Hi, here's the next one for our online toy range. Kids of about six and up want their own "keep out" gadget. It's a battery toy that hangs on the outside of a bedroom door and notices a visitor within about half a metre. If the right code isn't punched in, it flashes, sounds an alarm you can hear in the next room and throws something out at its sides. The child resets it by hand. It must never lock the door. Plan for 100,000 a year.

It has to go up on a painted door without drilling and lift off easily. Fully open, keep it within 260 mm wide, 210 high and 80 deep, and under 400 g with cells. The surprise should be fully out within a second of the alarm. Kids will lean on whatever sticks out, so allow for 10 N there in any direction. It runs on three AAA cells, 4.5 V, which must be reachable only with a tool. EN 71 and EN 62115 apply. We sell by post, so it must fit a 220 x 220 x 90 mm carton and survive a 1 m drop in it. Returns eat our margin, and they usually come from cells put in backwards, jammed mechanisms and connections that shook loose or were swapped on the line.

Cost target is 8 dollars ex works, packed. Our factory and its regular suppliers do die casting, plastic and rubber moulding, metal pressing, springs, turned parts, printing and die cutting, circuit boards, wire looms, ultrasonic welding, painting and hand assembly, so you have a free choice.

## Design

**What the door and the parcel ask**

The toy must be wide on the door and narrow in the carton, so whatever springs out also has to stay in during transport. The load cases are 10 N on an extended arm, a child's hand closing the arms, and a dropped parcel. X runs right, Y up and Z away from the door, from the middle of the round body's back.

**Throwing the arms**

1. **Four sliding arms, 18.5 mm stroke.** The toy is about 196 mm wide closed and 230 mm open. The alternative is flaps hinged at the body's 76 mm radius. Within 260 mm they could be 54 mm long, and 10 N toward the door at the tip would put 10 × 54 / 14 = 39 N on the ends of a hinge 14 mm deep. A sliding stem still reaches 19 mm inward from the outer end of its channel's floor ribs when out, and the same push gives 10 × 42 / 19 = 22 N on the cover's rail. A pull away from the door is harder, 10 × 49 / 11 = 45 N at the stem's inner end, but it lands on ribs and a rail, not on pin ends.

2. **A tail guides each stem.** With the arm out, tail and channel guide it over 47 mm. A 10 N push along the door at the rim puts about 9 N on the tail, or some 16 MPa where it is 6.6 × 1.8 mm. A hand pushing on the shield's tip acts about 43 mm beside the stem, so the arm jams only above a friction of 47 / (2 × 43) = 0.55. Greased ABS stays well below that.

3. **Springs do the throwing.** Motors on racks would be slow, and a child pushing an arm would load their gears. Each stem holds a spring of 0.4 mm wire, 6 mm mean diameter and 13 coils, at 0.09 N/mm. Compressed by 9.5 mm it gives 0.9 N with the arm out; by 28 mm, 2.5 N with it in. The child's hand supplies the energy, not the cells.

**Holding four arms and freeing them together**

4. **One latch ring.** A motor for each arm would add three at 17 g, 51 g in all, and use most of the 60 g left below the limit. One acetal ring under the stems carries four hooks, and each overlaps its arm's tooth by 2.1 mm. A rigid hook that turned the ring as an arm closed would free the arms already shut. These hooks are leaves that duck toward the floor one at a time. Taken as rigidly held, a leaf needs 4.7 N and reaches 1.5% strain; the hoop's give lowers both. Closing an arm takes roughly 5 to 7 N.

5. **Turning the ring releases all four.** The hooks leave the teeth just under 5°, and the cam turns the ring 9.9°. Four teeth at 2.5 N, friction 0.3 and 50 mm radius need 0.15 N m. The return spring adds 0.04. At the cam, 46 mm out, that is 4.1 N.

6. **A small can motor, worm and spur pair, 72 to 1.** A solenoid pulls least at the start of its stroke, where the loaded teeth stick. The cam lifts 3.95 mm per radian at its steepest, so it needs 4.1 × 3.95 = 16 mN m, plus about 5 for rubbing. The motor's rated 0.74 mN m gives 0.74 × 72 × 0.38 = 20 mN m, and its 3.5 mN m peak gives 96. At the worst point it runs at about its rating, for a fraction of a second.

7. **The cam parks itself.** A finger on the cam closes a leaf switch 13° before a 110° dwell. The motor is cut there and coasts into the dwell. The controller also cuts it after one second, so a jam can't cook it.

**Filling 80 mm of depth**

8. **Layers.** The latch ring lies at Z 4 to 8, the stems at 8 to 22, a slide cover at 23 and the main board at 28. The drive sits between the upper arms. The cells lie low, behind the keys, which saves height.

9. **Keys on a 45° deck.** A child looks down on them. Four keys give 4⁴ = 256 codes of four presses. One silicone mat with carbon pills replaces four switches. Feet on the keys end the 1.2 mm stroke on the board, so a hard thumb doesn't crush the mat.

10. **Infrared emitter and phototransistor.** They sit in black tubes 84 mm apart. A passive infrared sensor sees further, but it needs a lens dome on the face, costs more and would answer to people crossing the hall.

11. **Sound.** A 28 mm, 0.5 W speaker sits behind nine slots in the console.

**Hanging without a drill**

12. **A taped hook with two studs.** An over-door hook depends on door thickness and fouls the frame. The foam pad is 25 × 105 mm. The studs stand 89 mm apart, so a push on an arm can't swing the toy. 10 N down at 115 mm gives 13 N sideways on each stud. If one also takes the push and the 3.3 N weight, it carries about 19 N on 3.7 × 4 mm, or 1.3 MPa. Six feet behind the shell bear on the door. A 10 N push upward beats the weight by 6.7 N and would lift the toy off the studs, so a catch hangs from the hook's top, 0.5 mm above the top lens. The push runs straight through its pivot and can't turn it aside; the 4 mm pivot sees at most 6.7 × 4 / 6.1 = 4.4 MPa. Even if the lens gives until it meets the rear shell's rim, the toy rises under 3 mm, and it leaves the studs only at 6. A thumb swings the catch aside, and its own weight brings it back.

**Light, leads and returns**

13. **One lamp board, eight places.** It serves four shields, the lower leg of the yellow front piece, the top lens and both sensors. The eye's lamp is on the main board.

14. **Plugs that can't be swapped.** The four arm plugs have two poles and may change places. The others have 3, 4, 5 and 8. A MOSFET blocks the supply when all three cells are reversed, and a 0.75 A resettable fuse covers the 0.7 A full load, which lasts a second at most; with the motor cut, 0.7 − 0.25 = 0.45 A is left.

**Making it at 100,000 a year**

- Shells, console, arms, keys, covers, hook and catch: injection-moulded ABS, 2 mm walls on the large shells, 1.5 mm on the arms. They are tough and take screws directly.
- Lenses and shield panels: moulded diffusing PC.
- Arms: one right-hand and one left-hand set of tools. Each set serves two opposite arms, turned by 180°.
- Latch ring and worm wheel: moulded acetal for low friction; the ring also needs its spring. Cam gear: moulded nylon. Both gears are gated at the hub to keep their teeth round.
- Key mat: pressed silicone over bought pills.
- Contacts: stamped, nickel-plated steel. Springs: coiled wire.
- Label and hook pad: die cut.
- Bought: motor with its worm, speaker, switches, lamps, connectors, pins, washers and screws. One 2 × 6 mm screw does 33 jobs.

**Assembly and service**

1. Solder the boards and leads. Build each arm around its spring and lamp board, with three screws.
2. Fit contacts, power switch, latch ring, gears and motor in the rear shell; screw on the gear cover.
3. Press each arm down a ramped blade, which takes the spring's inner end. A lip then holds the arm until the slide cover is on.
4. Fit the sensor boards and main board. Build up the dome, which carries no leads, and the console.
5. Plug in with the console lying beside the shell, close up and drive six screws from behind.
6. Fit cells and door. The same six screws open it for repair. The catch is screwed to the hook under a washer, which leaves it free to swing.

**Check against the brief**

- Size on the door: met, about 230 × 204 × 68 mm with the hook, which stands 16 mm above the toy; 209 mm high while the catch is swung right up.
- Mass: met, about 340 g with cells by estimate.
- Carton: met with the arms latched, 196 × 188 × 68 mm, hook packed alongside.
- Out within 1 s: met by calculation. The cam frees the hooks after about 105 to 170° at 583°/s, 0.3 s at most, and the springs need under 0.1 s. Tired cells are to be tested.
- 10 N on an arm: met upward by calculation. Anything above the toy's 3.3 N weight would lift it off the studs, and the hook's catch holds it down against the other 10 − 3.3 = 6.7 N; the tape must be tested with that lift too. In the other directions stresses are low where worked; rail, cover and tape are to be tested.
- No drilling: met, by the taped hook. Never locks the door: still open. Nothing grips the latch, but an open arm reaches 115 mm from the middle, and on a hook stuck nearer the door's edge it could catch on the frame and hold an inward-opening door shut. A sticking template, not in the model yet, must keep the hook further in. Lifting off by hand, with the catch, and the tape's hold on paint: to be tested.
- Reset by hand: met by calculation, roughly 5 to 7 N an arm.
- Three AAA cells, 4.5 V, reached with a tool: met, by a captive screw.
- Half-metre sensing, alarm in the next room, 1 m drop, EN 71 and EN 62115: to be tested.
- Swapped plugs: met by design. Reversed cells: all three are blocked by the MOSFET; one alone isn't shown to be safe yet. If a single turned cell made contact, 1.5 V would still be left the right way round, and the other two could charge it until it leaks or bursts. So a rib on both sides of each plus contact stands 1.1 mm proud of it, and the contact's dimple only 0.7 mm, which keeps a flat minus end 0.4 mm off. But the ribs stand 7.8 mm apart, and the standard assures only 4.3 mm of flat, so a minus pole that stands proud of its rim might touch. The proudest one allowed must be worked out and the ribs' height and spacing set to it; to be tested with turned cells of several makes. Jams and shaken plugs: to be tested.
- 8 dollars: not costed. The single motor and ring, shared arm tools, common lamp board, key mat and infrared pair serve it.

Weak spots: closing both lower arms at once can lift with 2 × 7 × sin 16° = 3.9 N, more than the toy's weight, which the hook's catch holds as well. The catch weighs only 0.4 g, so grit could keep it from dropping and a slammed door could swing it; both need a test. The hooks stay loaded in storage, so their creep needs a test.

design.py (build123d, millimetres) builds the pieces and their assembly, and ends with product, the parts list, where each made piece names the folder of its shop programs. Its other words: bodies: what moves as one, the first standing still; joins: how the copies of a body hold; joints: a tree, each at 0 in the pose drawn; holds_by: the pair that keeps a setting, or hand, or load; flexible: thin and springy; stops: copies that meet at the end of a range; couples: gears, screws, belts and cables; followers: pushed along until they touch; springs: their two ends; cables: drawn only; order: each copy with the way it comes from, and how far; show: about six seconds of the product at work; stands: false if it is held, hung or bolted down; mounted: what a wall, door or bench holds; bends: pressed aside as the other moves; limbs: a latch, tab or flap that bends as part of its piece; carries: the load of its use; yearly: how many are made in a year; spec: the ratings, loads, sizes and flows of such a product; drives: what moves each axis; tools: tool points with their payload. Part 1 of 3:

FILE: design.py
import math
from functools import cache

from build123d import *

# Pieces are drawn with X to the right, Y up and Z out of the door; the origin is the middle of the round body, on its back.

# ---- Mouldings in general
WALL = 2.0
THIN = 1.5  # arms, lenses, covers
RIB = 1.2
DRAFT = 0.6  # ribs, bosses and bores
SEAM = 0.15  # between pieces that lie side by side
PLAY = 0.25  # a side, where they slide
FLOAT = 0.45  # in all, where a moving piece lies between the rear shell and a cover
LEAD_IN = 0.3  # at the mouth of a hole
SPLIT_Z = 8  # rim of the rear shell

# ---- Dome
BODY_R, BODY_CROWN = 76, (16, (19, 50), (40, 72))  # a crown: where the wall begins to curve, then (radius, angle reached)
BAND_R, BAND_CROWN = 82, (12, (22, 48), (46, 76))  # shoulder band
BAND_X = 60.5  # its two flats
RING_R, RING_FOOT_Z, RING_Z = 58.4, 38.4, 45.1  # raised ring
FACE_R = 47.8  # white field
FACE_BALL, FACE_TOP, FACE_BED = 85, 57.8, 1.6  # the sphere that it lies on, and the depth of its seat
APRON_R, APRON_Z = 55, 48.5  # where it runs down to the keys
BULB = [(39.2, -27.4), (27.6, -40.8, 5), (35, -47.8)]  # the raised ring's lower ends
ALMOND_X, ALMOND_Y, ALMOND_H, ALMOND_EDGE = 46.3, 31.9, 1.8, 1.2
SEAM_Y, SEAM_CORNER, SEAM_END = -49.4, (31.7, -44.8), (68, -58.6)  # dome against console

# ---- Top lens
LENS_X, LENS_R, LENS_FOOT_R, LENS_CROWN = 31.2, 85, 56.5, (13, (22, 46), (42, 84))
LENS_REST_ANGLE, LENS_REST_D, LENS_REST_Z = 75, 3.2, 33.5  # two posts of the gear cover stand behind its lower edge

# ---- Spider and eye
HUB_R, HUB_Z, LEG_Z, LEG_W = 25.8, 59.3, 58.2, 15.2
UPPER_LEG, LOWER_LEG = (54.5, 44.3, 48.7), (48.3, 39.6, 50.4)  # reach, foot of the ramp, height of the pad
LEGS = {30: UPPER_LEG, 150: UPPER_LEG, 270: LOWER_LEG}
BEVEL_W, BEVEL_ANGLE = 2.2, 24  # along both edges of a leg
PORT_R, PORT_D = 48.7, 5.8  # sensor ports
EYE_R, EYE_BALL, EYE_TOP, EYE_SEAT_Z, EYE_FLANGE = 23.2, 100, 62.6, 54.8, 1.2
EYE_WINDOW_D = 38  # in the dome, under the lens
EMBLEM_BALL, EMBLEM_H, PUPIL_D, PUPIL_Y, PUPIL_Z = 85, 1.8, 11, 1, 65

# ---- Console
DECK_TILT, DECK_R, DECK_AT = 45, 100, (0, -55, 54)
GRILLE_TILT, GRILLE_R = 33, 150
CHIN_TILT, CHIN_R = 6, 125
CREASE = (0, -76.5, 51.8)  # grille against chin
CONSOLE_TOP_Z = 64
CONSOLE_FOOT = [(BAND_X, -59.4), (41, -76.6, 22), (41, -91.6, 3.5), -102.6]  # wing tip, waist, chin corner, chin
CONSOLE_TOP = [(54, -45), (37.8, -41.4, 4), (38.4, -89.8, 3.5), -99.8]
SLOT_W, SLOT_PITCH, SLOT_Y, SLOT_LENGTHS = 2.4, 4.95, -69.6, (12, 11.5, 10.8, 9.3, 7.8)
LABEL_L, LABEL_W, LABEL_T, LABEL_DROP = 70, 13, 0.3, 8
KEY_D, KEY_H, KEY_TRAVEL = 14.8, 3.2, 1.2
KEY_DISH_D, KEY_DISH_H = 5.6, 0.2  # in the middle of its face
BAFFLE_HOLE_Y, BAFFLE_HOLE_D, BAFFLE_TOP_Y = -76, 14, -63  # behind the grille
INNER_KEY, OUTER_KEY = (8.3, 0), (24.5, 5.2)  # on the deck
KEYS = [(-OUTER_KEY[0], OUTER_KEY[1]), (-INNER_KEY[0], INNER_KEY[1]), INNER_KEY, OUTER_KEY]

# ---- Arms, drawn pushed in
ARM_ANGLE, ARM_TRAVEL = 16, 18.5
STEM_OFF, STEM_W, STEM_END = 1.6, 23, 36.5  # the stem's middle lies beside the radius
STEM_Z0, ARM_SPLIT_Z, STEM_Z1 = 8.2, 10, 22
SHIELD_R, SHIELD_END, SHIELD_KNEE = 76.2, 0.7, 62.5  # inner arc, flat end, flat beside the band
SHIELD_BACK = (3.5, 94.6, 94.2, 93.4, 4.6)
SHIELD_ROWS = [(10, 97.5, 96.4, 94.3, 5), (18.5, 96.8, 95.8, 94, 4.4), (23.5, 95.2, 94.5, 93.7, 3.2), (26.5, 93, 93, 93.3, 2)]  # Z; outer radius at the end, middle and tip; corner
PANEL_R, PANEL_INSET, PANEL_Z = (90.7, 90.9, 91.8), 2.3, 27.3
LEDGE_W, LEDGE_Z0, LEDGE_Z1 = 1.2, 24, 25.3  # the panel lies on it
STEM_BLEND = 0.8  # into the shield
GRIP_W, GRIP_H, GRIP_PITCH, GRIP_FIRST, GRIP_SKEW = 2.3, 0.5, 4.1, 71.2, 9  # ribs on the stem

# ---- Screws in plastic
SMALL_PILOT, SMALL_CLEAR, SMALL_BOSS = 1.6, 2.3, 4.6  # 2 mm screws
SHELL_PILOT, SHELL_CLEAR, SHELL_BOSS, SHELL_SINK = 2.08, 2.9, 5.4, 5.9  # 2.6 mm screws
DOME_SCREWS, DOME_TUBE_Z = [(44, 52), (-44, 52), (52, -40), (-52, -40)], 21
CONSOLE_SCREWS, CONSOLE_TUBE_Z = [(31, -84), (-31, -84)], 31
TUBE_FLOOR = 1.8
SPIDER_POST_R, SPIDER_POST_Z, SOCKET_FLOOR = 29, 50, 1.5
STEM_SCREW, STEM_SCREW_Z, STEM_BOSS_Z = (54, 3.8), 10, 11.4
SHIELD_SCREW, SHIELD_SCREW_Z, PC_PILOT = (86, 7), 14, 1.7  # radius and angle; a second one passes through the lamp board

# ---- Arm springs, guides and channels, along the stem
SPRING_D, SPRING_WIRE, SPRING_COILS, SPRING_FREE, SPRING_FITTED = 6.4, 0.4, 13, 44.5, 35
SPRING_X, SPRING_Y, SPRING_Z = 58, -3.6, 13.35
SEAT_X, FORK_X = SPRING_X + SPRING_FITTED - ARM_TRAVEL, SPRING_X - ARM_TRAVEL - 0.4  # the ends of its cage in the stem
BLADE_X, BLADE_W, BLADE_Z, BLADE_RAMP = 53, 1.8, 19.5, 3.6  # stands in the rear shell and takes the spring's inner end
TAIL_END, TAIL_Y0, TAIL_Y1 = 6.5, 1.4, 8  # with the arm out, keel and channel guide it over 47 mm; both are greased
KEEL_Y, KEEL_W, KEEL_L, KEEL_Z, GROOVE_X0, GROOVE_X1 = 5.5, 2, 4.3, 5, 8, 29.2
CHANNEL_END = 72
EAR_L, EAR_Y, LIP_X, LIP_L, LIP_Z = 3, -1, 26.2, 3, 10.5  # the tail's ear, under a lip of the rear shell
ARM_ENTRY = 2.2  # an arm is laid in pushed in so far; its spring then slides the ear under the lip
TOOTH_X0, TOOTH_X1, TOOTH_W, TOOTH_Z, TOOTH_RAMP = 42.8, 49, 4, 5.8, 4.4
OVERTRAVEL = 0.25  # until the shield meets the dome
WIRE_Y, WIRE_Z, WIRE_GRIP_X, WIRE_GRIP_H = 7.4, 15, 58.5, 0.7
COVER_Z, COVER_T, COVER_SCREW, MIDDLE_SCREW_X, COVER_RIB_H = 23.1, 1.6, (50, 18.6), 63, 7.5
RAIL_PLAY = 0.3  # under the slide cover's rails and posts

# ---- Latch ring
LATCH_R0, LATCH_R1, LATCH_Z0, LATCH_Z1, HOOP_Z, LATCH_SWING = 31.2, 34, 4, 5.6, 7.8, 10
TRACK_R = (LATCH_R0 + LATCH_R1) / 2
HOOK_T, HOOK_TIP_T, HOOK_W, HOOK_END, BARB_Z = LATCH_Z1 - LATCH_Z0, 1, 4.2, 52, 7.9  # barb and tooth meet square, 2.1 mm deep
CLICK = 0.5  # a latched arm springs back so far
SPOKE_W, LEVER_END, PIVOT_D, PIVOT_HUB_Z = 4, 51.5, 6, 8
RETURN_D, RETURN_WIRE, RETURN_COILS, RETURN_FREE, RETURN_FITTED = 4, 0.35, 10, 17, 13
RETURN_Y, RETURN_Z = 21, 6.3

# ---- Release drive: 24 x 42 / 14 = 72 to 1
MODULE, BACKLASH, WORM_EASE = 0.5, 0.07, 0.1
WHEEL_TEETH, PINION_TEETH, CAM_TEETH = 24, 14, 42
GEARING = WHEEL_TEETH * CAM_TEETH // PINION_TEETH
CAM_AT, WHEEL_WAY = (19.5, 41.5), 160
# The cam, in degrees of its turn from the nose: the lever is back on its stop at 83, rests until 193 and is then lifted by half an eccentric
CAM_BASE, CAM_REACH, CAM_NOSE, CAM_GAP, CAM_PARKED = 2.3, 10.2, 1.2, 0.1, 170
TRIP_REACH, TRIP_W, TRIP_ANGLE = 4.6, 1.8, 140  # a finger on its hub closes the leaf switch at 70
LEAF_GAP, LEAF_X, HOME_Y, HOME_Z = 2.9, 4.7, 55.8, 10.6  # the long leaf's face from the cam's axis and from the switch's screw
CAM_Z0, CAM_GEAR_Z, PINION_Z, WHEEL_Z, GEAR_TOP_Z = 3.9, (7.4, 10.4), 7.7, 11, 15
AXLE_D, AXLE_L, AXLE_Z, AXLE_SEAT, GEAR_BORE = 2, 18, 1, 2.05, 2.15  # the axles are shut in between two blind seats
WORM_PITCH_D, WORM_L, WORM_BORE, WORM_X = 5, 9, 2, 1.3
WORM_LEAD, WORM_D, WORM_ROOT_D = math.pi * MODULE, WORM_PITCH_D + 2 * MODULE, WORM_PITCH_D - 2.5 * MODULE
WORM_GAP = WORM_LEAD / 2 + 0.12 - 2.5 * MODULE * math.tan(math.radians(20))  # at the root
MOTOR_D, MOTOR_FLATS, MOTOR_L, MOTOR_X, MOTOR_Z = 20, 15, 25, -1.2, 13  # size 130 can motor
GEAR_COVER_Z, GEAR_SCREWS = 20.55, [(-14, 40), (31, 55), (9, 65)]
COLLAR_D, COLLAR_BORE, COLLAR_L = 7.6, 4.9, 5  # two collars locate a cover on its bosses

# ---- Boards
MAIN_L, MAIN_W, MAIN_T, MAIN_Z, MAIN_HOLES = 60, 42, 1.6, 28, [(-18.5, 0), (18.5, 0)]
SOCKETS = {  # JST PH: place on the main board, angle and poles. Only the four arms' plugs are alike, and they may change places
    "upper right arm": (26, 11, 90, 2), "upper left arm": (-26, 11, 270, 2), "lower left arm": (-26, -11, 270, 2), "lower right arm": (26, -11, 90, 2),
    "battery": (15, -17, 0, 3), "console": (-15, -17, 0, 4), "drive": (-15, 17, 180, 5), "optics": (9, 17, 180, 8)}
POLES = {  # each pair of wires: its socket and its first pole there
    **{name: (name, 0) for name in list(SOCKETS)[:5]}, "keys": ("console", 0), "speaker": ("console", 2), "home switch": ("drive", 0), "motor": ("drive", 3),
    "receiver": ("optics", 0), "key lamp": ("optics", 2), "top lamp": ("optics", 4), "emitter": ("optics", 6)}
SOCKET_PITCH, SOCKET_HOLE, SOCKET_H, PLUG_TOP = 2, 0.75, 6, 8
LAMP_X0, LAMP_X1, LAMP_W, LAMP_T, LAMP_SCREW_X, LAMP_WIRE_X = -10.5, 8.4, 9, 1, -7, 6.4  # the lamp stands at the origin
LEAD_PITCH, LEAD_HOLE, BOARD_HOLE = 2.54, 0.9, 2.2
SHIELD_LAMP, SHIELD_LAMP_Z = (85.5, 27), 15  # radius and angle
TOP_LAMP_AT, TOP_LAMP_Z = (0, 63), 27
KEY_LAMP_AT, KEY_LAMP_HOLE = (0, -41), 4  # glows through the spider's lower leg
STAND_Z, LAMP_REST_X, LAMP_TUBE_D = 36, 3.2, 7  # the key lamp and both sensors stand on the slide cover, under tubes of the dome
KEY_BOARD = [(14, -6), (19, -3.6), (31, 0), (36, 0), (36, 12.5), (17.3, 12.5), (17.3, 11.5, 0.5)]  # its right half, on the deck
KEY_BOARD_T, MAT_T, MAT_Z, MAT_TOP, KEY_WIRE_Y = 1.6, 1, -10.2, -6.2, 9.2  # heights from the deck's crown
PILL_D, PILL_T, PILL_Z = 3, 0.5, MAT_Z - MAT_T + KEY_TRAVEL - 0.3  # carbon contacts
MAT_RIB_X, CRADLE_X = 34.5, (16.4, 32)
SPEAKER_AT, SPEAKER_D, MAGNET_D, SPEAKER_Z0, SPEAKER_Z1 = (0, -82.5), 28, 14, 33.5, 39.5
BRACKET_T, BRACKET_SCREWS = 2, [(27, -72.5), (-27, -72.5)]
WIRE_D, WIRE_BEND = 0.9, 3.4  # 28 AWG

# ---- Battery bay for three IEC LR03 (AAA) cells, 10.5 x 44.5 at most
CELL_D, CELL_L, CELL_PITCH, CELL_Z = 10.3, 44.3, 11, 7.25
BAY_X, BAY_Y, BAY_W, BAY_Z, BAY_WALL = 25.4, -58, 33.8, 12.5, 1.6
CONTACT_T, CONTACT_Z0, CONTACT_W, TAG_W, TAG_Z, TAG_HOLE = 0.5, 2.1, 9.6, 3, 18, 1.1
DIMPLE_D, DIMPLE_H, CONTACT_BARB = 1.8, 0.7, 0.2  # a dimple meets the shortest plus pole, or centres a spring
CELL_SPRING_D, CELL_SPRING_WIRE, CELL_SPRING_COILS, CELL_SPRING_FREE = 4.2, 0.4, 5, 8.5  # bears within the minus pole's flat, 4.3 across at least by IEC 60086-2
CELL_SPRING_FITTED = 2 * (BAY_X - CONTACT_T) - DIMPLE_H - CELL_L
DOOR_X, DOOR_Y0, DOOR_Y1, DOOR_T, DOOR_SLIDE = 28.2, -78, -36.2, 1.8, 2
DOOR_TAB_X, DOOR_SCREW, DOOR_CUP_Z, NUT_Z, NUT_KEEPER_Z = (14.5, 21.5), (0, -82.5), 3.6, 5.7, 8.9
SWITCH_AT, SWITCH_Z, SWITCH_HOLES, SWITCH_THROW = (0, -95.2), 7, 15, 3  # SS-12F15 slide switch

# ---- Hanger: two keyholes of 8 and 4 mm, one above the other, so that a push from the side can't turn the toy
KEYHOLES, KEYHOLE_L, KEYHOLE_D, KEYHOLE_W = (65, -24), 8, 8, 4
HANGER_W, HANGER_L, HANGER_TOP, PAD_T = 25, 105, 78, 1
STUD_W, STUD_L, STUD_HEAD_W = 3.7, 4, 6.6
CATCH_Y, CATCH_REACH, CATCH_W, CATCH_T, CATCH_PIVOT_D, CATCH_WASHER_T = 96, 10.3, 8, 4, 4, 0.5  # swings on the hook's top and hangs just above the top lens, so that a push can't lift the toy off
CATCH_SEAT_Z = CATCH_T + 0.1  # the washer lies on the pivot and leaves the catch free
FOOT_H = WALL + PAD_T - 0.1  # the screw tubes stand out behind, and bear on the door
CENTRE_HEIGHT = -CONSOLE_FOOT[3]

DECK = Pos(DECK_AT) * Rot(-DECK_TILT, 0, 0)
GRILLE = Pos(CREASE) * Rot(GRILLE_TILT, 0, 0)
CHIN = Pos(CREASE) * Rot(CHIN_TILT, 0, 0)
STEM = Rot(0, 0, ARM_ANGLE) * Pos(0, STEM_OFF)  # x runs along the upper right stem


# ======== Sketch and feature helpers
def polar(r, angle):
    return r * math.cos(math.radians(angle)), r * math.sin(math.radians(angle))


def slope(angle):
    return math.tan(math.radians(angle))


def outline(*points):
    """A flat face through (x, y) points. (x, y, r) rounds that corner; a point given as a list is the middle of an arc."""
    edges, corners = [], [p for p in points if isinstance(p, tuple)]
    for k, start in enumerate(points):
        if isinstance(start, tuple):
            ahead, after = points[(k + 1) % len(points)], points[(k + 2) % len(points)]
            edges.append(Edge.make_line(start[:2], ahead[:2]) if isinstance(ahead, tuple) else Edge.make_three_point_arc(start[:2], tuple(ahead), after[:2]))
    face = Face(Wire(edges))
    for x, y, r in (p for p in corners if len(p) == 3):
        face = face.fillet_2d(r, [face.vertices().sort_by_distance((x, y, 0))[0]])
    return face if face.normal_at().Z > 0 else -face


def other_side(points):
    """The same points mirrored about the Y axis, running back."""
    return [type(p)((-p[0], *p[1:])) for p in reversed(points)]


def oblong(x0, x1, y0, y1, r=0):
    return outline(*[(x, y, r) if r else (x, y) for x, y in ((x0, y0), (x1, y0), (x1, y1), (x0, y1))])


def stadium(length, width):
    """A slot along X."""
    x, r = (length - width) / 2, width / 2
    return outline((x, -r), [x + r, 0], (x, r), (-x, r), [-x - r, 0], (-x, -r))


def prism(face, z0, z1, draft=DRAFT):
    """The face at z0, drawn to z1 and narrowing that way."""
    height = Vector(0, 0, abs(z1 - z0))
    solid = Solid.extrude_taper(face, height, draft) if draft else Solid.extrude(face, height)
    return Pos(0, 0, z0) * (solid if z1 > z0 else solid.mirror(Plane.XY))


def block(x0, x1, y0, y1, z0, z1, draft=DRAFT, r=0):
    return prism(oblong(min(x0, x1), max(x0, x1), min(y0, y1), max(y0, y1), r), z0, z1, draft)


def post(at, d, z0, z1, draft=DRAFT):
    """A round boss or bore, d across at z0 and narrowing toward z1."""
    height = abs(z1 - z0)
    plane = Plane((at[0], at[1], z0), x_dir=(*polar(1, 37), 0), z_dir=(0, 0, 1 if z1 > z0 else -1))
    return Solid.make_cone(d / 2, d / 2 - height * slope(draft), height, plane) if draft else Solid.make_cylinder(d / 2, height, plane)


def turned(*points):
    """The (radius, z) outline revolved about Z."""
    return Solid.revolve(Rot(0, 0, 268) * Rot(90, 0, 0) * outline(*points), 360, Axis.Z)


def bore(at, d, z0, z1, draft=0, lead=LEAD_IN):
    """A hole from its mouth at z0, with a lead-in of 45 degrees."""
    r, inward = d / 2, math.copysign(1, z1 - z0)
    side = [(r + lead, z0 - 0.05 * inward), (r + lead, z0), (r, z0 + lead * inward), (r - (abs(z1 - z0) - lead) * slope(draft), z1)]
    return Pos(at[0], at[1]) * turned((0, side[0][1]), *side, (0, z1))


def pilot(at, z0, z1, d=SMALL_PILOT):
    """For a thread-forming screw."""
    return bore(at, d, z0, z1, 0.5)


def along_x(face, x0, x1):
    """The (y, z) outline drawn from x0 to x1."""
    return Solid.extrude(Plane.YZ.offset(x0).location * face, (x1 - x0, 0, 0))


def along_y(face, y0, y1):
    """The (x, z) outline drawn from y0 to y1."""
    return Solid.extrude(Plane.XZ.offset(-y0).location * face, (0, y1 - y0, 0))


def ball(radius, top, reach=62, z0=20):
    """What lies under a sphere whose crown is at top."""
    z = lambda r: top - radius + math.sqrt(radius**2 - r**2)
    return turned((0, z0), (reach, z0), (reach, z(reach)), [reach / 2, z(reach / 2)], (0, top))


def barrel(frame, radius, inset=0, length=160):
    """What lies under a cylinder whose crown runs along the frame's Y axis."""
    return frame * Solid.make_cylinder(radius - inset, length, Plane((0, -length / 2, -radius), x_dir=(0, 0, -1), z_dir=(0, 1, 0)))


def four(shapes):
    """Features of the upper right arm's channel, for all four arms."""
    pair = [*shapes, *[s.mirror(Plane.YZ) for s in shapes]]
    return [*pair, *[Rot(0, 0, 180) * s for s in pair]]


def both(shapes):
    return [*shapes, *[s.mirror(Plane.YZ) for s in shapes]]


# ======== Outer forms. inset gives the same form so much smaller: the room inside a shell.
def crowned(radius, crown, inset=0, z0=SPLIT_Z):
    """A round body: a wall with 2 degrees of draft that curves over in tangent arcs."""
    (z, *arcs), angle = crown, 2
    r = radius - (z - SPLIT_Z) * slope(angle)
    points = [(0, z0), (radius - inset - (z0 - SPLIT_Z) * slope(angle), z0), (r - polar(inset, angle)[0], z - polar(inset, angle)[1])]
    for bend, reached in arcs:
        centre = Vector(r, z) - Vector(polar(bend, angle))
        middle, end = (centre + Vector(polar(bend - inset, a)) for a in ((angle + reached) / 2, reached))
        points += [[middle.X, middle.Y], (end.X, end.Y)]
        (r, z, _), angle = centre + Vector(polar(bend, reached)), reached
    return turned(*points, (0, points[-1][1]))


def between_flats(half, z0=SPLIT_Z, z1=70, draft=1.5):
    """The slab between two drafted flats, half to each side at the rear shell's rim."""
    x = lambda z: half - (z - SPLIT_Z) * slope(draft)
    return along_y(outline((x(z0), z0), (x(z1), z1), (-x(z1), z1), (-x(z0), z0)), -110, 110)


def field_outline(grow=0):
    (x0, y0), (x1, y1, r), (x2, y2) = BULB
    start = Vector(x0, y0).normalized() * (FACE_R + grow)
    side = [(x2 + 1.4 * grow, -62), (x2 + 1.4 * grow, y2), (x1 + 1.4 * grow, y1, r - grow), (start.X, start.Y)]
    return outline(*side, [0, FACE_R + grow], *other_side(side))


def almond(inset=0):
    x, y = ALMOND_X + 0.5 - 1.1 * inset, ALMOND_Y + 0.5 - inset
    return prism(outline((x, 0, 2), [0, y], (-x, 0, 2), [0, -y]), 36, 64, 1.5)


def console_ground(grow=0):
    """All that lies on the console's side of its seam with the dome."""
    side = [(SEAM_END[0], -120), (SEAM_END[0], SEAM_END[1] + grow), (SEAM_CORNER[0], SEAM_CORNER[1] + 0.3 + grow)]
    return prism(outline(*side, [0, SEAM_Y + 0.3 + grow], *other_side(side)), 72, 2)


@cache
def dome_body(inset=0):
    z0, bed = SPLIT_Z - 2 * inset, FACE_TOP - FACE_BED - 0.9 * inset
    with BuildPart() as body:
        add(crowned(BODY_R, BODY_CROWN, inset, z0))
        add(crowned(BAND_R, BAND_CROWN, inset, z0) & between_flats(BAND_X - inset, z0 - 1))
        r, z = RING_R - inset, RING_Z - inset
        add(turned((0, 25), (r + 0.6, 25), (r, RING_FOOT_Z - 0.4 * inset), [r - 4.2 + 0.4 * inset, z - 2.1 + 0.1 * inset], (FACE_R - 2, z), (FACE_R - 4, 63), (0, 63)))
        seat = prism(field_outline(0.15 + 0.9 * inset), 66, 30, 0.5) - ball(FACE_BALL, bed, 75, 5)
        field = almond(0.9 * inset) & ball(FACE_BALL, FACE_TOP + ALMOND_H - 0.9 * inset)
        if not inset:
            field = field.solid().fillet(ALMOND_EDGE, field.faces().sort_by(Axis.Z)[-1].outer_wire().edges())
        add(seat - field, mode=Mode.SUBTRACT)
        add(post((0, 0), 2 * (EYE_R + 1.2 + 0.9 * inset), EYE_SEAT_Z - 0.9 * inset, 70, 0), mode=Mode.SUBTRACT)
    return body.part


@cache
def face_form(inset=0):
    """The white field's sphere and its apron."""
    apron = barrel(Pos(0, -45, APRON_Z), APRON_R, inset, 34) & block(-40, 40, -70, 0, 25, 60, 0)
    return ball(FACE_BALL, FACE_TOP - inset) + apron


def lens_ground(grow=0):
    """The sector of the dome that the top lens takes."""
    foot = LENS_FOOT_R - grow
    inside = turned((0, -5), (foot - 44 * slope(1), -5), (foot + 32 * slope(1), 71), (0, 71))
    return (between_flats(LENS_X + grow, -4, draft=0.6) & block(-50, 50, 20, 100, -3, 69, 0)) - inside


def leg_ramp(leg):
    """Radius of the arc on which a leg of the spider falls from the hub to its pad."""
    _, foot, pad = leg
    run, fall = foot - HUB_R, LEG_Z - pad
    return (run**2 + fall**2) / (2 * fall)


@cache
def spider_body(inset=0):
    half = LEG_W / 2 + 0.3 - inset
    hub, points = HUB_R + 0.5 - inset, []
    for angle, (reach, _, _) in LEGS.items():
        root, tip = math.sqrt(hub**2 - half**2), reach + 0.3 - inset
        corners = [(root, -half, 7 + inset), (tip, -half, half - 0.6), (tip, half, half - 0.6), (root, half, 7 + inset)]
        points += [(*tuple(Vector(x, y).rotate(Axis.Z, angle))[:2], r) for x, y, r in corners] + [list(polar(hub, angle + 60))]
    with BuildPart() as body:
        add(prism(outline(*points), 38, LEG_Z - inset, 1.5))
        for angle, leg in LEGS.items():
            bend, pad = leg_ramp(leg), leg[2] - inset
            centre = Vector(HUB_R, LEG_Z - bend)
            a0, a1 = 89, math.degrees(math.asin((pad - centre.Y) / (bend - inset)))
            start, middle, end = (centre + Vector(polar(bend - inset + 0.02, a)) for a in (a0, (a0 + a1) / 2, a1))
            above = outline((start.X, start.Y), [middle.X, middle.Y], (end.X, end.Y), (60, end.Y), (60, 62), (start.X, 62))
            add(Rot(0, 0, angle) * along_y(above, -14, 14), mode=Mode.SUBTRACT)
    return body.part


def leg_bevels(leg):
    """What the bevels take off a leg that lies along X; they run out on a cone round the hub."""
    bend, edge = leg_ramp(leg), LEG_W / 2 - BEVEL_W
    wedge = [(edge - 1, bend + slope(BEVEL_ANGLE)), (edge + 7, bend - 7 * slope(BEVEL_ANGLE)), (edge + 7, bend + 1)]
    sweep = Pos(HUB_R, 0, LEG_Z - bend) * Rot(0, -12, 0) * Solid.revolve(Plane.YZ.location * outline(*wedge), 80, Axis.Y)
    skirt = turned((0, 30), (HUB_R + 12, 30), (HUB_R + 12, LEG_Z - 13 * slope(40)), (HUB_R - 3, LEG_Z + 2 * slope(40)), (0, LEG_Z + 2 * slope(40)))
    bevel = sweep - skirt - block(-70, 70, -70, 70, 20, leg[2] + 0.05, 0)
    return [bevel, bevel.mirror(Plane.XZ)]


def console_outline(row, inset):
    (x0, y0), (x1, y1, r1), (x2, y2, r2), chin = row
    lean = 1.15 if row is CONSOLE_TOP else 0.5
    side = [(x2 - inset, y2 + 0.6 * inset, r2 - inset), (x1 - inset, y1 + lean * inset, r1 + inset), (x0 - inset, y0 + lean * inset), (x0 - inset, -30)]
    return outline(*side, *other_side(side), [0, chin + inset])


@cache
def console_body(inset=0):
    with BuildPart() as body:
        loft([Pos(0, 0, SPLIT_Z - 0.2 * inset) * console_outline(CONSOLE_FOOT, inset), Pos(0, 0, CONSOLE_TOP_Z) * console_outline(CONSOLE_TOP, inset)], ruled=True)
        add(barrel(DECK, DECK_R, inset, 200), mode=Mode.INTERSECT)
        add(barrel(GRILLE, GRILLE_R, inset, 200) + barrel(CHIN, CHIN_R, inset, 200), mode=Mode.INTERSECT)
    return body.part


def shield_outline(outer, inset, corner, tip):
    """outer: its outer radius at the flat end, in the middle and at the tip."""
    inner, end, knee = SHIELD_R + inset, SHIELD_END + inset, SHIELD_KNEE + inset
    x, y = (lambda r: math.sqrt(r**2 - end**2)), (lambda r: math.sqrt(r**2 - knee**2))
    return outline((x(inner), end), (x(outer[0]), end, corner), list(polar(outer[1], 24)), (knee, y(outer[2]), tip), (knee, y(inner)), list(polar(inner, 17)))


def shield_body(inset=0):
    rows = []
    for k, (z, *outer, corner) in enumerate(SHIELD_ROWS):
        lean = (z - ARM_SPLIT_Z) * slope(0.8)
        face = shield_outline([r - inset * (1, 1, 0.9, 0.5)[k] for r in outer], inset + lean, corner - 0.6 * inset, 2.4 - inset)
        rows.append((Pos(0, 0, z - inset * (0.2, 0.3, 0.7, 1)[k]) * face).outer_wire())
    return Solid.make_loft(rows)


def shield_tray(inset=0):
    (z0, *back, back_corner), (z1, *rim, rim_corner) = SHIELD_BACK, SHIELD_ROWS[0]
    floor = shield_outline([r - 0.7 * inset for r in back], inset + 0.25, back_corner - 0.6 * inset, 2.4 - inset)
    mouth = shield_outline([r - inset for r in rim], inset, rim_corner - 0.6 * inset, 2.4 - inset)
    return Solid.make_loft([(Pos(0, 0, z0 + inset) * floor).outer_wire(), (Pos(0, 0, z1 + 0.1 * inset) * mouth).outer_wire()], ruled=True)


def panel_outline(grow=0):
    return shield_outline([r + grow for r in PANEL_R], PANEL_INSET - grow, 0.8 + grow, 3.3 + grow)


def panel_seat(z0, z1):
    """The opening inside the ledge, from z0, and the rebate for the panel, up to z1."""
    opening = shield_outline([r - LEDGE_W for r in PANEL_R], PANEL_INSET + LEDGE_W, 0.5, 2.2)
    return [prism(opening, z0, z1, 0), prism(panel_outline(SEAM), LEDGE_Z1, z1, 0)]


def stem_section(inset=0, z0=ARM_SPLIT_Z):
    """Across the stem: a raised band on the outer side, a round shoulder on the inner."""
    half, top = STEM_W / 2 - inset, STEM_Z1 - inset
    y = lambda z: half - (z - ARM_SPLIT_Z) * slope(1.5)
    return outline((y(z0), z0), (y(top), top, 3.2 - inset), (-4.6 + 0.4 * inset, top), (-5.3 + 0.4 * inset, top - 0.8), (-y(top - 1.4), top - 1.4, 5 - inset), (-y(z0), z0))


def stem_body(inset=0, z0=ARM_SPLIT_Z, start=STEM_END - 2):
    return STEM * along_x(stem_section(inset, z0), start, SHIELD_R + 3.4)


def beyond_stem():
    """What lies inside the stem's drafted inner end."""
    return STEM * along_y(outline((20, 0), (STEM_END - 0.2, 0), (STEM_END + 0.4, 30), (20, 30)), -15, 15)


def stem_notches():
    return four([Pos(0, 0, FLOAT + SEAM) * stem_body(-GRIP_H, 3, 66)])


@cache
def tray_body(inset=0):
    """The rear shell's outline follows the dome's and the console's."""
    z0, z1 = inset, SPLIT_Z + 0.1 * inset
    with BuildPart() as body:
        add(post((0, 0), 2 * (BODY_R - inset), z1, z0, 3))
        side = [(BAND_X - inset + rise * slope(3), z1 + rise) for rise in (-10, 2)]
        add(post((0, 0), 2 * (BAND_R - inset), z1, z0, 3) & along_y(outline(*side, *other_side(side)), -90, 90))
        add(prism(console_outline(CONSOLE_FOOT, inset), z1, z0, 3))
    return body.part


def bay(grow=0):
    """The battery bay, open to the back; it has its nominal length at its floor."""
    x, y = BAY_X + grow + BAY_Z * slope(DRAFT), BAY_W / 2 + grow
    return block(-x, x, BAY_Y - y, BAY_Y + y, -0.1 if grow < 1 else 1, BAY_Z + grow)


def door_outline(grow=0, slide=0):
    side = [(5.5 + grow, DOOR_SCREW[1] - 5 - grow - slide, 2 + grow), (5.5 + grow, DOOR_Y0 - grow - slide), (DOOR_X + grow, DOOR_Y0 - grow - slide, 2 + grow), (DOOR_X + grow, DOOR_Y1 + grow, 2 + grow)]
    return outline(*side, *other_side(side))


def door_pocket(grow=0):
    """Takes the door's screw cup, with room for the door's slide."""
    return Pos(DOOR_SCREW[0], DOOR_SCREW[1] - DOOR_SLIDE / 2) * Rot(0, 0, 90) * prism(stadium(8.6 + DOOR_SLIDE + 2 * grow, 8.6 + 2 * grow), 0.5, DOOR_CUP_Z + 0.5 + grow, 1)


def tab_windows():
    x0, x1, wall = DOOR_TAB_X[0] - 0.4, DOOR_TAB_X[1] + 0.4, BAY_Y + BAY_W / 2 + BAY_WALL + 0.05
    return both([block(x0, x1, wall, DOOR_Y1 + 0.2, DOOR_T, 4.5, 0) + block(x0, x1, wall, DOOR_Y1 + 2.4, WALL, 4.5, 0)])


def screw_tubes():
    return [(at, DOME_TUBE_Z) for at in DOME_SCREWS] + [(at, CONSOLE_TUBE_Z) for at in CONSOLE_SCREWS]


def lip_windows():
    """The holes in the floor under the four lips."""
    return four([STEM * block(LIP_X - 0.4, LIP_X + LIP_L + 0.4, EAR_Y - 0.5, TAIL_Y0, -0.1, LIP_Z, 1)])


def cover_bosses():
    return [(at, COVER_Z) for at in COVER_SCREWS] + [(at, GEAR_COVER_Z) for at in GEAR_SCREWS]


def key_hole_depth(at):
    return WALL + 0.4 + (abs(at[0]) + KEY_D / 2 + PLAY) ** 2 / (2 * DECK_R - 12)


def gear(teeth):
    """Involute teeth, 20 degrees, with one tooth on +X."""
    pitch, involute = MODULE * teeth / 2, lambda a: math.tan(a) - a
    base, root, tip = pitch * math.cos(math.radians(20)), pitch - 1.25 * MODULE, pitch + MODULE
    half = lambda r: math.degrees((math.pi * MODULE / 2 - BACKLASH) / (2 * pitch) + involute(math.radians(20)) - involute(math.acos(min(base / r, 1))))
    foot, points = max(base, root) if base > root + 0.05 else root, []
    for angle in (360 * k / teeth for k in range(teeth)):
        flank = lambda side: [polar(root, angle + side * half(foot))] * (foot > root) + [polar(foot, angle + side * half(foot)), list(polar(pitch, angle + side * half(pitch))), polar(tip, angle + side * half(tip))]
        points += flank(-1) + flank(1)[::-1]
    return outline(*points)


def motor_section(grow=0):
    r, z = MOTOR_D / 2 + grow, MOTOR_FLATS / 2 + grow
    y = math.sqrt(r**2 - z**2)
    return outline((y, -z), [r, 0], (y, z), (-y, z), [-r, 0], (-y, -z))


def key_board_outline():
    return outline(*KEY_BOARD, *other_side(KEY_BOARD))


def on_deck(y, z):
    """A point of the deck's frame, as (Y, Z)."""
    return tuple((DECK * Pos(0, y, z)).position)[1:]


# ======== Places that follow from the sizes
WHEEL_AT = tuple(Vector(CAM_AT) + Vector(polar(MODULE * (PINION_TEETH + CAM_TEETH) / 2, WHEEL_WAY)))[:2]
MOTOR_Y = WHEEL_AT[1] + (MODULE * WHEEL_TEETH + WORM_PITCH_D) / 2 + WORM_EASE
LEVER_ANGLE = math.degrees(math.atan2(CAM_AT[1], CAM_AT[0]) - math.asin((CAM_BASE + CAM_GAP + SPOKE_W / 2) / math.hypot(*CAM_AT)))
COVER_SCREWS = [(i * x, j * y) for x, y, _ in [(STEM * Pos(COVER_SCREW)).position] for i, j in ((1, 1), (-1, 1), (-1, -1), (1, -1))]
COVER_SCREWS += [(MIDDLE_SCREW_X, 0), (-MIDDLE_SCREW_X, 0)]
HOME_AT = (CAM_AT[0] + LEAF_GAP - LEAF_X, HOME_Y)
SPIDER_POSTS = [polar(SPIDER_POST_R, angle) for angle in LEGS]
PORTS = [polar(PORT_R, angle) for angle in (150, 30)]
CELL_ROWS = [BAY_Y + CELL_PITCH, BAY_Y, BAY_Y - CELL_PITCH]
SWITCH_SCREWS = [(SWITCH_AT[0] + side * SWITCH_HOLES / 2, SWITCH_AT[1]) for side in (1, -1)]
# Lamp boards: the frame of each board's underside
SHIELD_BOARD = Pos(*polar(*SHIELD_LAMP), SHIELD_LAMP_Z) * Rot(0, 0, SHIELD_LAMP[1] - 90)
TOP_BOARD = Pos(*TOP_LAMP_AT, TOP_LAMP_Z)
KEY_LAMP_BOARD = Pos(*KEY_LAMP_AT, STAND_Z)
SENSOR_BOARDS = [Pos(*at, STAND_Z) * Rot(0, 0, 90 + side * ARM_ANGLE) for at, side in zip(PORTS, (-1, 1))]


def lamp_screw(board):
    return tuple((board * Pos(LAMP_SCREW_X, 0)).position)[:2]


def lamp_cradle(board, floor):
    """A rib from the floor, with a notch that carries a lamp board and keeps it from turning."""
    rib = block(LAMP_REST_X - 0.7, LAMP_REST_X + 0.7, -LAMP_W / 2 - 1.5, LAMP_W / 2 + 1.5, floor - board.position.Z, 1.8)
    side = [(LAMP_W / 2 + SEAM, 0), (LAMP_W / 2 + SEAM, 1.4), (LAMP_W / 2 + SEAM + 0.5, 1.9)]
    return board * (rib - along_x(outline(*side, *other_side(side)), 0, LAMP_X1))


SHIELD_SCREWS = [polar(*SHIELD_SCREW), lamp_screw(SHIELD_BOARD)]


# ======== Front
def make_dome():
    mouth = STAND_Z + LAMP_T + 0.1
    with BuildPart() as dome:
        add(dome_body())
        add(dome_body(WALL), mode=Mode.SUBTRACT)
        # Bosses for the shell screws
        add([post(at, SHELL_BOSS + 0.35, 36, DOME_TUBE_Z) & crowned(BAND_R, BAND_CROWN, WALL / 2) for at in DOME_SCREWS])
        add([pilot(at, DOME_TUBE_Z, 36, SHELL_PILOT) & crowned(BAND_R, BAND_CROWN, 0.75 * WALL) for at in DOME_SCREWS], mode=Mode.SUBTRACT)
        # Sockets for the spider's posts
        add([post(at, SMALL_BOSS + 3, 54.2, SPIDER_POST_Z - SOCKET_FLOOR, 1) & dome_body(WALL / 2) for at in SPIDER_POSTS])
        add([post(at, SMALL_BOSS + 0.35, 58, SPIDER_POST_Z) for at in SPIDER_POSTS], mode=Mode.SUBTRACT)
        add([post(at, SMALL_CLEAR, 46, 52, 0) for at in SPIDER_POSTS], mode=Mode.SUBTRACT)
        # Sensor tubes, which show as black rings in the spider
        add([post(at, PORT_D + 0.12, 40.6, UPPER_LEG[2] - 0.1) for at in PORTS])
        # Inside, tubes find the sensors and the key lamp with their funnels, and keep their boards down
        tubes = [*[(at, 42) for at in PORTS], (KEY_LAMP_AT, 47)]
        add([post(at, LAMP_TUBE_D, root, mouth) & dome_body(WALL / 2) for at, root in tubes])
        add([hole for at, _ in tubes for hole in (bore(at, 4.3, mouth, mouth + 1.3, lead=0.6), bore(at, 3.55, mouth + 1.3, 50, DRAFT))], mode=Mode.SUBTRACT)
        add(post((0, 0), EYE_WINDOW_D, 50, 57, 0), mode=Mode.SUBTRACT)
        add(block(-0.9, 0.9, EYE_R - 2, EYE_R + 1.4, EYE_SEAT_Z - 0.1, EYE_SEAT_Z + 0.9, 0))  # keys the eye lens upright
        # Openings for the console, the top lens and the four stems
        add([console_ground(SEAM), lens_ground(SEAM), *stem_notches()], mode=Mode.SUBTRACT)
    return dome.part


def make_face_ring():
    with BuildPart() as ring:
        add(face_form() & prism(field_outline(-0.1), 30, 66, 0.5))
        add(face_form(FACE_BED - 0.03), mode=Mode.SUBTRACT)
        add([almond(-SEAM), console_ground(SEAM), *[post(at, PORT_D + 0.6, 38, 48, 0) for at in PORTS]], mode=Mode.SUBTRACT)
        # A notch for the dome's lower socket, and the key lamp's light hole
        add([post(SPIDER_POSTS[2], SMALL_BOSS + 3.4, 46, 58, 0), post(KEY_LAMP_AT, KEY_LAMP_HOLE, 40, 50, 0)], mode=Mode.SUBTRACT)
    return ring.part


@cache
def spider_bed(lift=0):
    """The front as the spider lies on it."""
    gap = 0.08 + lift
    with BuildPart() as bed:
        add(face_form(-gap))
        add(almond(-0.2) & ball(FACE_BALL, FACE_TOP + ALMOND_H + gap))
        add(turned((FACE_R - 0.4, 25), (62, 25), (62, RING_Z - 1.6 + gap), (53.4, RING_Z - 1.6 + gap), (50, RING_Z - 0.35 + gap), (FACE_R - 0.4, RING_Z + gap)) - block(-45, 45, -70, -20, 20, 50, 0))
        add(post((0, 0), 2 * EYE_R + 2.4, 40, EYE_SEAT_Z + EYE_FLANGE + 0.05 + lift, 0))
    return bed.part


def spider_room(inset):
    return spider_body(inset) - post((0, 0), 2 * (HUB_R - 0.2), 62, 30, 1)


def make_spider():
    with BuildPart() as spider:
        add(spider_body())
        add([Rot(0, 0, angle) * bevel for angle, leg in LEGS.items() for bevel in leg_bevels(leg)], mode=Mode.SUBTRACT)
        # A round rib runs down each leg
        for angle, leg in LEGS.items():
            bend = leg_ramp(leg)
            centre = Rot(0, 0, angle) * Pos(HUB_R, 0, LEG_Z - bend - 0.05)
            rib = Solid.revolve(Plane.YZ.location * Pos(0, bend) * Face(Wire.make_circle(1.4)).rotate(Axis.Z, -90), 66, Axis.Y)
            add(centre * Rot(0, 2, 0) * rib - block(-70, 70, -70, 70, 20, leg[2] - 0.6, 0))
        # The hub's rim, with a notch between each two legs
        add(turned((EYE_R - 1, 54), (HUB_R - 0.3, 54), (HUB_R - 0.45, HUB_Z, 0.6), (EYE_R - 1, HUB_Z)))
        add([post(polar(HUB_R + 1.3, angle + 60), 4.6, 61, LEG_Z - 0.6) for angle in LEGS], mode=Mode.SUBTRACT)
        add([spider_room(THIN), spider_bed()], mode=Mode.SUBTRACT)
        add(post((0, 0), 2 * EYE_R + 0.5, 50, 62, 0.8), mode=Mode.SUBTRACT)
        add([post(at, PORT_D + 0.25, 44, 52, 0) for at in PORTS], mode=Mode.SUBTRACT)
        # Screw posts
        add([post(at, SMALL_BOSS, 57.1, SPIDER_POST_Z) for at in SPIDER_POSTS])
        add([pilot(at, SPIDER_POST_Z, 56) for at in SPIDER_POSTS], mode=Mode.SUBTRACT)
    return spider.part


def eye_cup(inset=0):
    r, top = EYE_R - inset, EYE_TOP - inset
    z = lambda x: top - EYE_BALL + math.sqrt(EYE_BALL**2 - x**2)
    return turned((0, EYE_SEAT_Z - inset), (r + 0.05, EYE_SEAT_Z - inset), (r - 0.05, z(r - 0.05), 0.8), [r / 2, z(r / 2)], (0, top))


def make_eye_lens():
    lid = [(19.6, 0.9), (11.2, 0.9), [0, 7.6], (-11.2, 0.9), (-19.6, 0.9), [-13.4, 11], (0, 14.9), [13.4, 11]]
    cup = [(19.6, -0.9), [14.6, -9], (4.8, -13.4), (4.8, -18.9), (-4.8, -18.9), (-4.8, -13.4), [-14.6, -9], (-19.6, -0.9), (-11.2, -0.9), [0, -7.2], (11.2, -0.9)]
    with BuildPart() as lens:
        add(eye_cup())
        add(post((0, 0), 2 * EYE_R + 2, EYE_SEAT_Z, EYE_SEAT_Z + EYE_FLANGE, 0))
        # The eye in relief
        add([prism(outline(*points), 59, 66, 0) & ball(EMBLEM_BALL, EYE_TOP + EMBLEM_H, 26) for points in (lid, cup)])
        add(Pos(0, PUPIL_Y) * turned((0, 61.5), (PUPIL_D / 2, 61.5), (PUPIL_D / 2 - 0.1, PUPIL_Z, 0.9), (0, PUPIL_Z)))
        add(eye_cup(THIN), mode=Mode.SUBTRACT)
        add(block(-1, 1, EYE_R - 3, EYE_R + 2, EYE_SEAT_Z - 1, EYE_SEAT_Z + EYE_FLANGE, 0), mode=Mode.SUBTRACT)  # notch for the dome's key
    return lens.part


def lens_room(inset):
    return crowned(LENS_R, LENS_CROWN, inset, 0) & lens_ground(-inset)


def make_top_lens():
    under = lambda depth: crowned(BAND_R, BAND_CROWN, WALL + depth, 0)
    with BuildPart() as lens:
        add(crowned(LENS_R, LENS_CROWN, 0, 1.5) & lens_ground())
        fillet([e for e in lens.edges() if abs(e.center().X) > LENS_X - 1 and e.center().Z > 5 and e.geom_type != GeomType.LINE and math.hypot(e.center().X, e.center().Y) > LENS_FOOT_R + 2], 1)
        # Side flanges under the dome's edge
        flanges = (under(0.08) & between_flats(LENS_X + 2, -4, draft=-0.6)) & block(-50, 50, 20, 100, 2, 60, 0)
        add(flanges - post((0, 0), 2 * LENS_FOOT_R + 7, 45, -1))
        add([lens_room(THIN), under(0.08 + RIB), post((0, 0), 2 * BAND_R + 0.5, -1, SPLIT_Z + 0.03)], mode=Mode.SUBTRACT)
    return lens.part


# ======== Console
@cache
def console_skin():
    with BuildPart() as skin:
        add(console_body())
        across = lambda y: [e for e in skin.edges() if abs(e.center().X) < 1 and abs(e.center().Y - y) < 3 and e.center().Z > 45]
        fillet(across(-62), 2.4)  # the deck's ridge
        fillet(across(CREASE[1]), 3)
        sides = [f for f in skin.faces() if f.bounding_box().min.Z < SPLIT_Z + 1 and f.bounding_box().max.Z > 20 and f.center().Y < -57]
        fillet([e for f in sides for e in f.edges() if e.bounding_box().min.Z > 20], 1.8)
    return skin.part

def make_console():
    within = console_body(WALL / 2)
    with BuildPart() as console:
        add(console_skin())
        add(console_body(WALL), mode=Mode.SUBTRACT)
        add(console_ground(), mode=Mode.INTERSECT)
        # Bosses for the rear shell and the bracket
        add([post(at, SHELL_BOSS + 0.5, 52, CONSOLE_TUBE_Z) & within for at in CONSOLE_SCREWS])
        add([post(at, SMALL_BOSS + 0.3, 56, SPEAKER_Z0) & within for at in BRACKET_SCREWS])
        add([pilot(at, CONSOLE_TUBE_Z, 45, SHELL_PILOT) for at in CONSOLE_SCREWS], mode=Mode.SUBTRACT)
        add([pilot(at, SPEAKER_Z0, 46) for at in BRACKET_SCREWS], mode=Mode.SUBTRACT)
        # Three ribs bear on the speaker's baffle, two on the ends of the key mat
        add([(Pos(SPEAKER_AT) * Rot(0, 0, angle) * block(12.2, 14.6, -0.7, 0.7, 54, SPEAKER_Z1 + RIB)) & within for angle in (12, 168, 270)])
        (y0, z0), (y1, z1), (y2, z2) = on_deck(11, MAT_Z), on_deck(-0.1, MAT_Z), on_deck(-0.1, MAT_Z - 2.2)
        seat = along_x(outline((y0, z0), (y1, z1), (y2, z2), (y2 - 1.2, z2), (y2 - 1.4, 58), (y0 + 0.3, 58)), 30, 40)
        add(both([(seat & block(MAT_RIB_X - 0.75, MAT_RIB_X + 0.75, -70, -50, 58, 36)) & within]))
        # Key holes and the speaker's grille
        add([DECK * post(at, KEY_D + 2 * PLAY, -key_hole_depth(at), 6, 0) for at in KEYS], mode=Mode.SUBTRACT)
        add([Pos(k * SLOT_PITCH, SLOT_Y) * Rot(0, 0, 90) * prism(stadium(SLOT_LENGTHS[abs(k)], SLOT_W), 46, 64, 0) for k in range(-4, 5)], mode=Mode.SUBTRACT)
    return console.part


def under_deck(x, depth):
    """What lies so deep under the deck, as a key at x sees it."""
    return barrel(Pos(-x, 0), DECK_R, depth, 40)


def make_key(x):
    """The face and the flange follow the deck's curve; neighbouring flanges keep the keys from turning."""
    flange = WALL + 0.03
    with BuildPart() as key:
        add((post((0, 0), KEY_D + 0.08, -10, 6) & under_deck(x, -KEY_H)) - under_deck(x, flange + 0.6))
        fillet(key.faces().filter_by(GeomType.CYLINDER).sort_by(Axis.Z)[-1].edges(), 0.9)
        add(post((0, 0), KEY_DISH_D, -2, 6, 0) - under_deck(x, KEY_DISH_H - KEY_H), mode=Mode.SUBTRACT)
        add((block(-7.95, 7.95, -6.4, 6.4, -10, 0, 0, 1.2) & under_deck(x, flange)) - under_deck(x, flange + RIB))
        # Skirt with two feet, which end the stroke on the key board
        skirt = post((0, 0), KEY_D - 0.2, 0, MAT_Z - MAT_T + KEY_TRAVEL) & under_deck(x, flange + 0.5)
        add(skirt - [block(-9, 9, side * 1.3, side * 9, -12, MAT_Z + KEY_TRAVEL + 0.4, 0) for side in (1, -1)])
        add(post((0, 0), KEY_D - 2.4, -10.5, 6) & under_deck(x, THIN - KEY_H), mode=Mode.SUBTRACT)
        add(post((0, 0), 4.2, 4, MAT_TOP) & under_deck(x, 0.8 - KEY_H))  # plunger
        add(post((0, 0), 2, MAT_TOP, 4) & under_deck(x, THIN - KEY_H), mode=Mode.SUBTRACT)
    return key.part


def make_inner_key():
    return make_key(INNER_KEY[0])


def make_outer_key():
    return make_key(OUTER_KEY[0])


def mat_dome(inset=0):
    base = MAT_Z - MAT_T
    return turned((0, base - inset), (5 - 1.25 * inset, base - inset), (5 - 1.25 * inset, MAT_Z - 0.4 * inset), (2.9 - 0.8 * inset, MAT_Z + 2.6 - 0.9 * inset), (0, MAT_Z + 2.6 - 0.9 * inset))


def make_key_mat():
    """Each dome is moulded over a carbon pill, which bridges a comb of the key board."""
    base = MAT_Z - MAT_T
    with BuildPart() as mat:
        add(prism(key_board_outline(), base, MAT_Z, 0))
        add([Pos(at) * mat_dome() for at in KEYS])
        add([post(at, 4.6, MAT_Z + 2.3, MAT_TOP + 0.2, 0) for at in KEYS])
        add([Pos(at) * mat_dome(0.6) for at in KEYS], mode=Mode.SUBTRACT)
        add([post(at, PILL_D + 1, MAT_Z + 2.3, PILL_Z + PILL_T / 2, 2) for at in KEYS])
        add([post(at, PILL_D, PILL_Z, PILL_Z + PILL_T, 0) for at in KEYS], mode=Mode.SUBTRACT)
        add(block(-3.5, 3.5, KEY_WIRE_Y - 2.2, 14, base - 1, MAT_Z + 1, 0, 1), mode=Mode.SUBTRACT)  # clears the leads' solder
        add([block(x + side * 5.7, x + side * 8.4, y - 1.7, y + 1.7, base - 1, MAT_Z + 1, 0) for x, y in KEYS for side in (1, -1)], mode=Mode.SUBTRACT)  # for the keys' feet
    return mat.part


def make_speaker_baffle():
    """The wall with the round opening that shows through the grille; its collar takes the speaker."""
    r, (x, y) = SPEAKER_D / 2 + SEAM + RIB, SPEAKER_AT
    with BuildPart() as baffle:
        add(prism(outline((r, y), (r, BAFFLE_TOP_Y, 2), (-r, BAFFLE_TOP_Y, 2), (-r, y), [x, y - r]), SPEAKER_Z1, SPEAKER_Z1 + RIB, 0))
        add(post(SPEAKER_AT, 2 * r - 0.1, SPEAKER_Z1, SPEAKER_Z1 - 2, 0))
        add([bore(SPEAKER_AT, SPEAKER_D + 2 * SEAM, SPEAKER_Z1 - 2, SPEAKER_Z1), post((x, BAFFLE_HOLE_Y), BAFFLE_HOLE_D, SPEAKER_Z1, SPEAKER_Z1 + RIB, 0)], mode=Mode.SUBTRACT)
    return baffle.part


def make_console_bracket():
    """Straps the speaker in, backs the key board and keeps the door's nut in its pocket"""
    back, z0 = MAT_Z - MAT_T - KEY_BOARD_T, SPEAKER_Z0 - BRACKET_T
    side = [(9.5, -92, 4), (12, -77.5, 3), (33.6, -77.5, 3), (33.6, -51.4, 1), (9, -51.4, 1), (9, -73, 3)]
    with BuildPart() as bracket:
        add(prism(outline(*side, *other_side(side)), z0, SPEAKER_Z0, 0))
        add(post(SPEAKER_AT, MAGNET_D + 2.6, SPEAKER_Z0, SPEAKER_Z0 + 2, 0))
        add(post(SPEAKER_AT, MAGNET_D + 0.3, SPEAKER_Z0, SPEAKER_Z0 + 3, 0), mode=Mode.SUBTRACT)
        add([Pos(DOOR_SCREW) * Rot(0, 0, angle) * block(-2.5, 2.5, -0.75, 0.75, z0 + 0.1, NUT_KEEPER_Z) for angle in (0, 90)])
        for x, low, high in zip(CRADLE_X, (-4, 1), (KEY_BOARD[-1][1] + 0.1, KEY_BOARD[-2][1] + 0.1)):
            (y0, z1), (y1, z2), (y2, z3) = on_deck(low, back), on_deck(high, back), on_deck(high, MAT_Z)
            cradle = along_x(outline((y0 - 4, z0 + 1), (y0 - 0.8, z1), (y0, z1), (y1, z2), (y2, z3), (y2 + 1.2, z3), (y2 + 1.3, z0 + 1)), x - 2, x + 2)
            add(both([cradle & block(x - 0.8, x + 0.8, -76, -50, z0, 54)]))
        add([post(at, SMALL_CLEAR, z0, SPEAKER_Z0, 0) for at in BRACKET_SCREWS], mode=Mode.SUBTRACT)
    return bracket.part


def make_label():
    with BuildPart() as label:
        add(prism(stadium(LABEL_L, LABEL_W), -8, 2, 0) & barrel(Pos(), CHIN_R, -LABEL_T - 0.01))
        add(barrel(Pos(), CHIN_R, -0.01), mode=Mode.SUBTRACT)
    return label.part


# ======== Arms. The right-hand pieces make the upper right and the lower left arm, their mirror images the other two.
def arm_room(inset):
    room = shield_body(inset) + stem_body(inset, ARM_SPLIT_Z - 0.2 * inset - 0.2, STEM_END - 3)
    return room - block(0, 110, -10, 80, LEDGE_Z0 + (THIN - inset) / 2, 30, 0)


def make_arm_front(mirrored=False):
    with BuildPart() as arm:
        add(shield_body())
        fillet(arm.faces().sort_by(Axis.Z)[-1].edges(), 0.7)
        add(stem_body())
        fillet([e for e in arm.edges(Select.NEW) if e.center().Z > ARM_SPLIT_Z + 0.5], STEM_BLEND)
        # Five ribs across the stem's band
        grips = [STEM * Pos(GRIP_FIRST - k * GRIP_PITCH, 3.9) * Rot(0, 0, 90 - GRIP_SKEW) * prism(stadium(13.2, GRIP_W), 17, 24, 0) for k in range(5)]
        add([grip & stem_body(-GRIP_H) for grip in grips])
        add([arm_room(THIN), beyond_stem(), *panel_seat(LEDGE_Z0 - 1, PANEL_Z)], mode=Mode.SUBTRACT)
        # Screw boss, two ribs that close the spring's cage, and the jaw that presses the leads into their saddle
        add(STEM * post(STEM_SCREW, SMALL_BOSS + 0.1, STEM_Z1 - 1, STEM_BOSS_Z))
        add(STEM * pilot(STEM_SCREW, STEM_BOSS_Z, STEM_Z1 - THIN), mode=Mode.SUBTRACT)
        add([STEM * block(STEM_END + 1, SEAT_X, SPRING_Y + side * 1.3, SPRING_Y + side * (1.3 + RIB), z, SPRING_Z + SPRING_D / 2 + 0.1) for side, z in ((1, STEM_Z1 - 1), (-1, STEM_Z1 - 1.7))])
        add(STEM * block(WIRE_GRIP_X - 0.7, WIRE_GRIP_X + 0.7, WIRE_Y - 1, WIRE_Y + 1, STEM_Z1 - 1, WIRE_Z + WIRE_GRIP_H / 2))
        if mirrored:
            mirror(about=Plane.YZ, mode=Mode.REPLACE)
    return arm.part


def shield_wells(grow=0):
    return [post(at, 4.6 + 2 * grow, SHIELD_BACK[0] - 0.1, SHIELD_SCREW_Z + grow) for at in SHIELD_SCREWS]
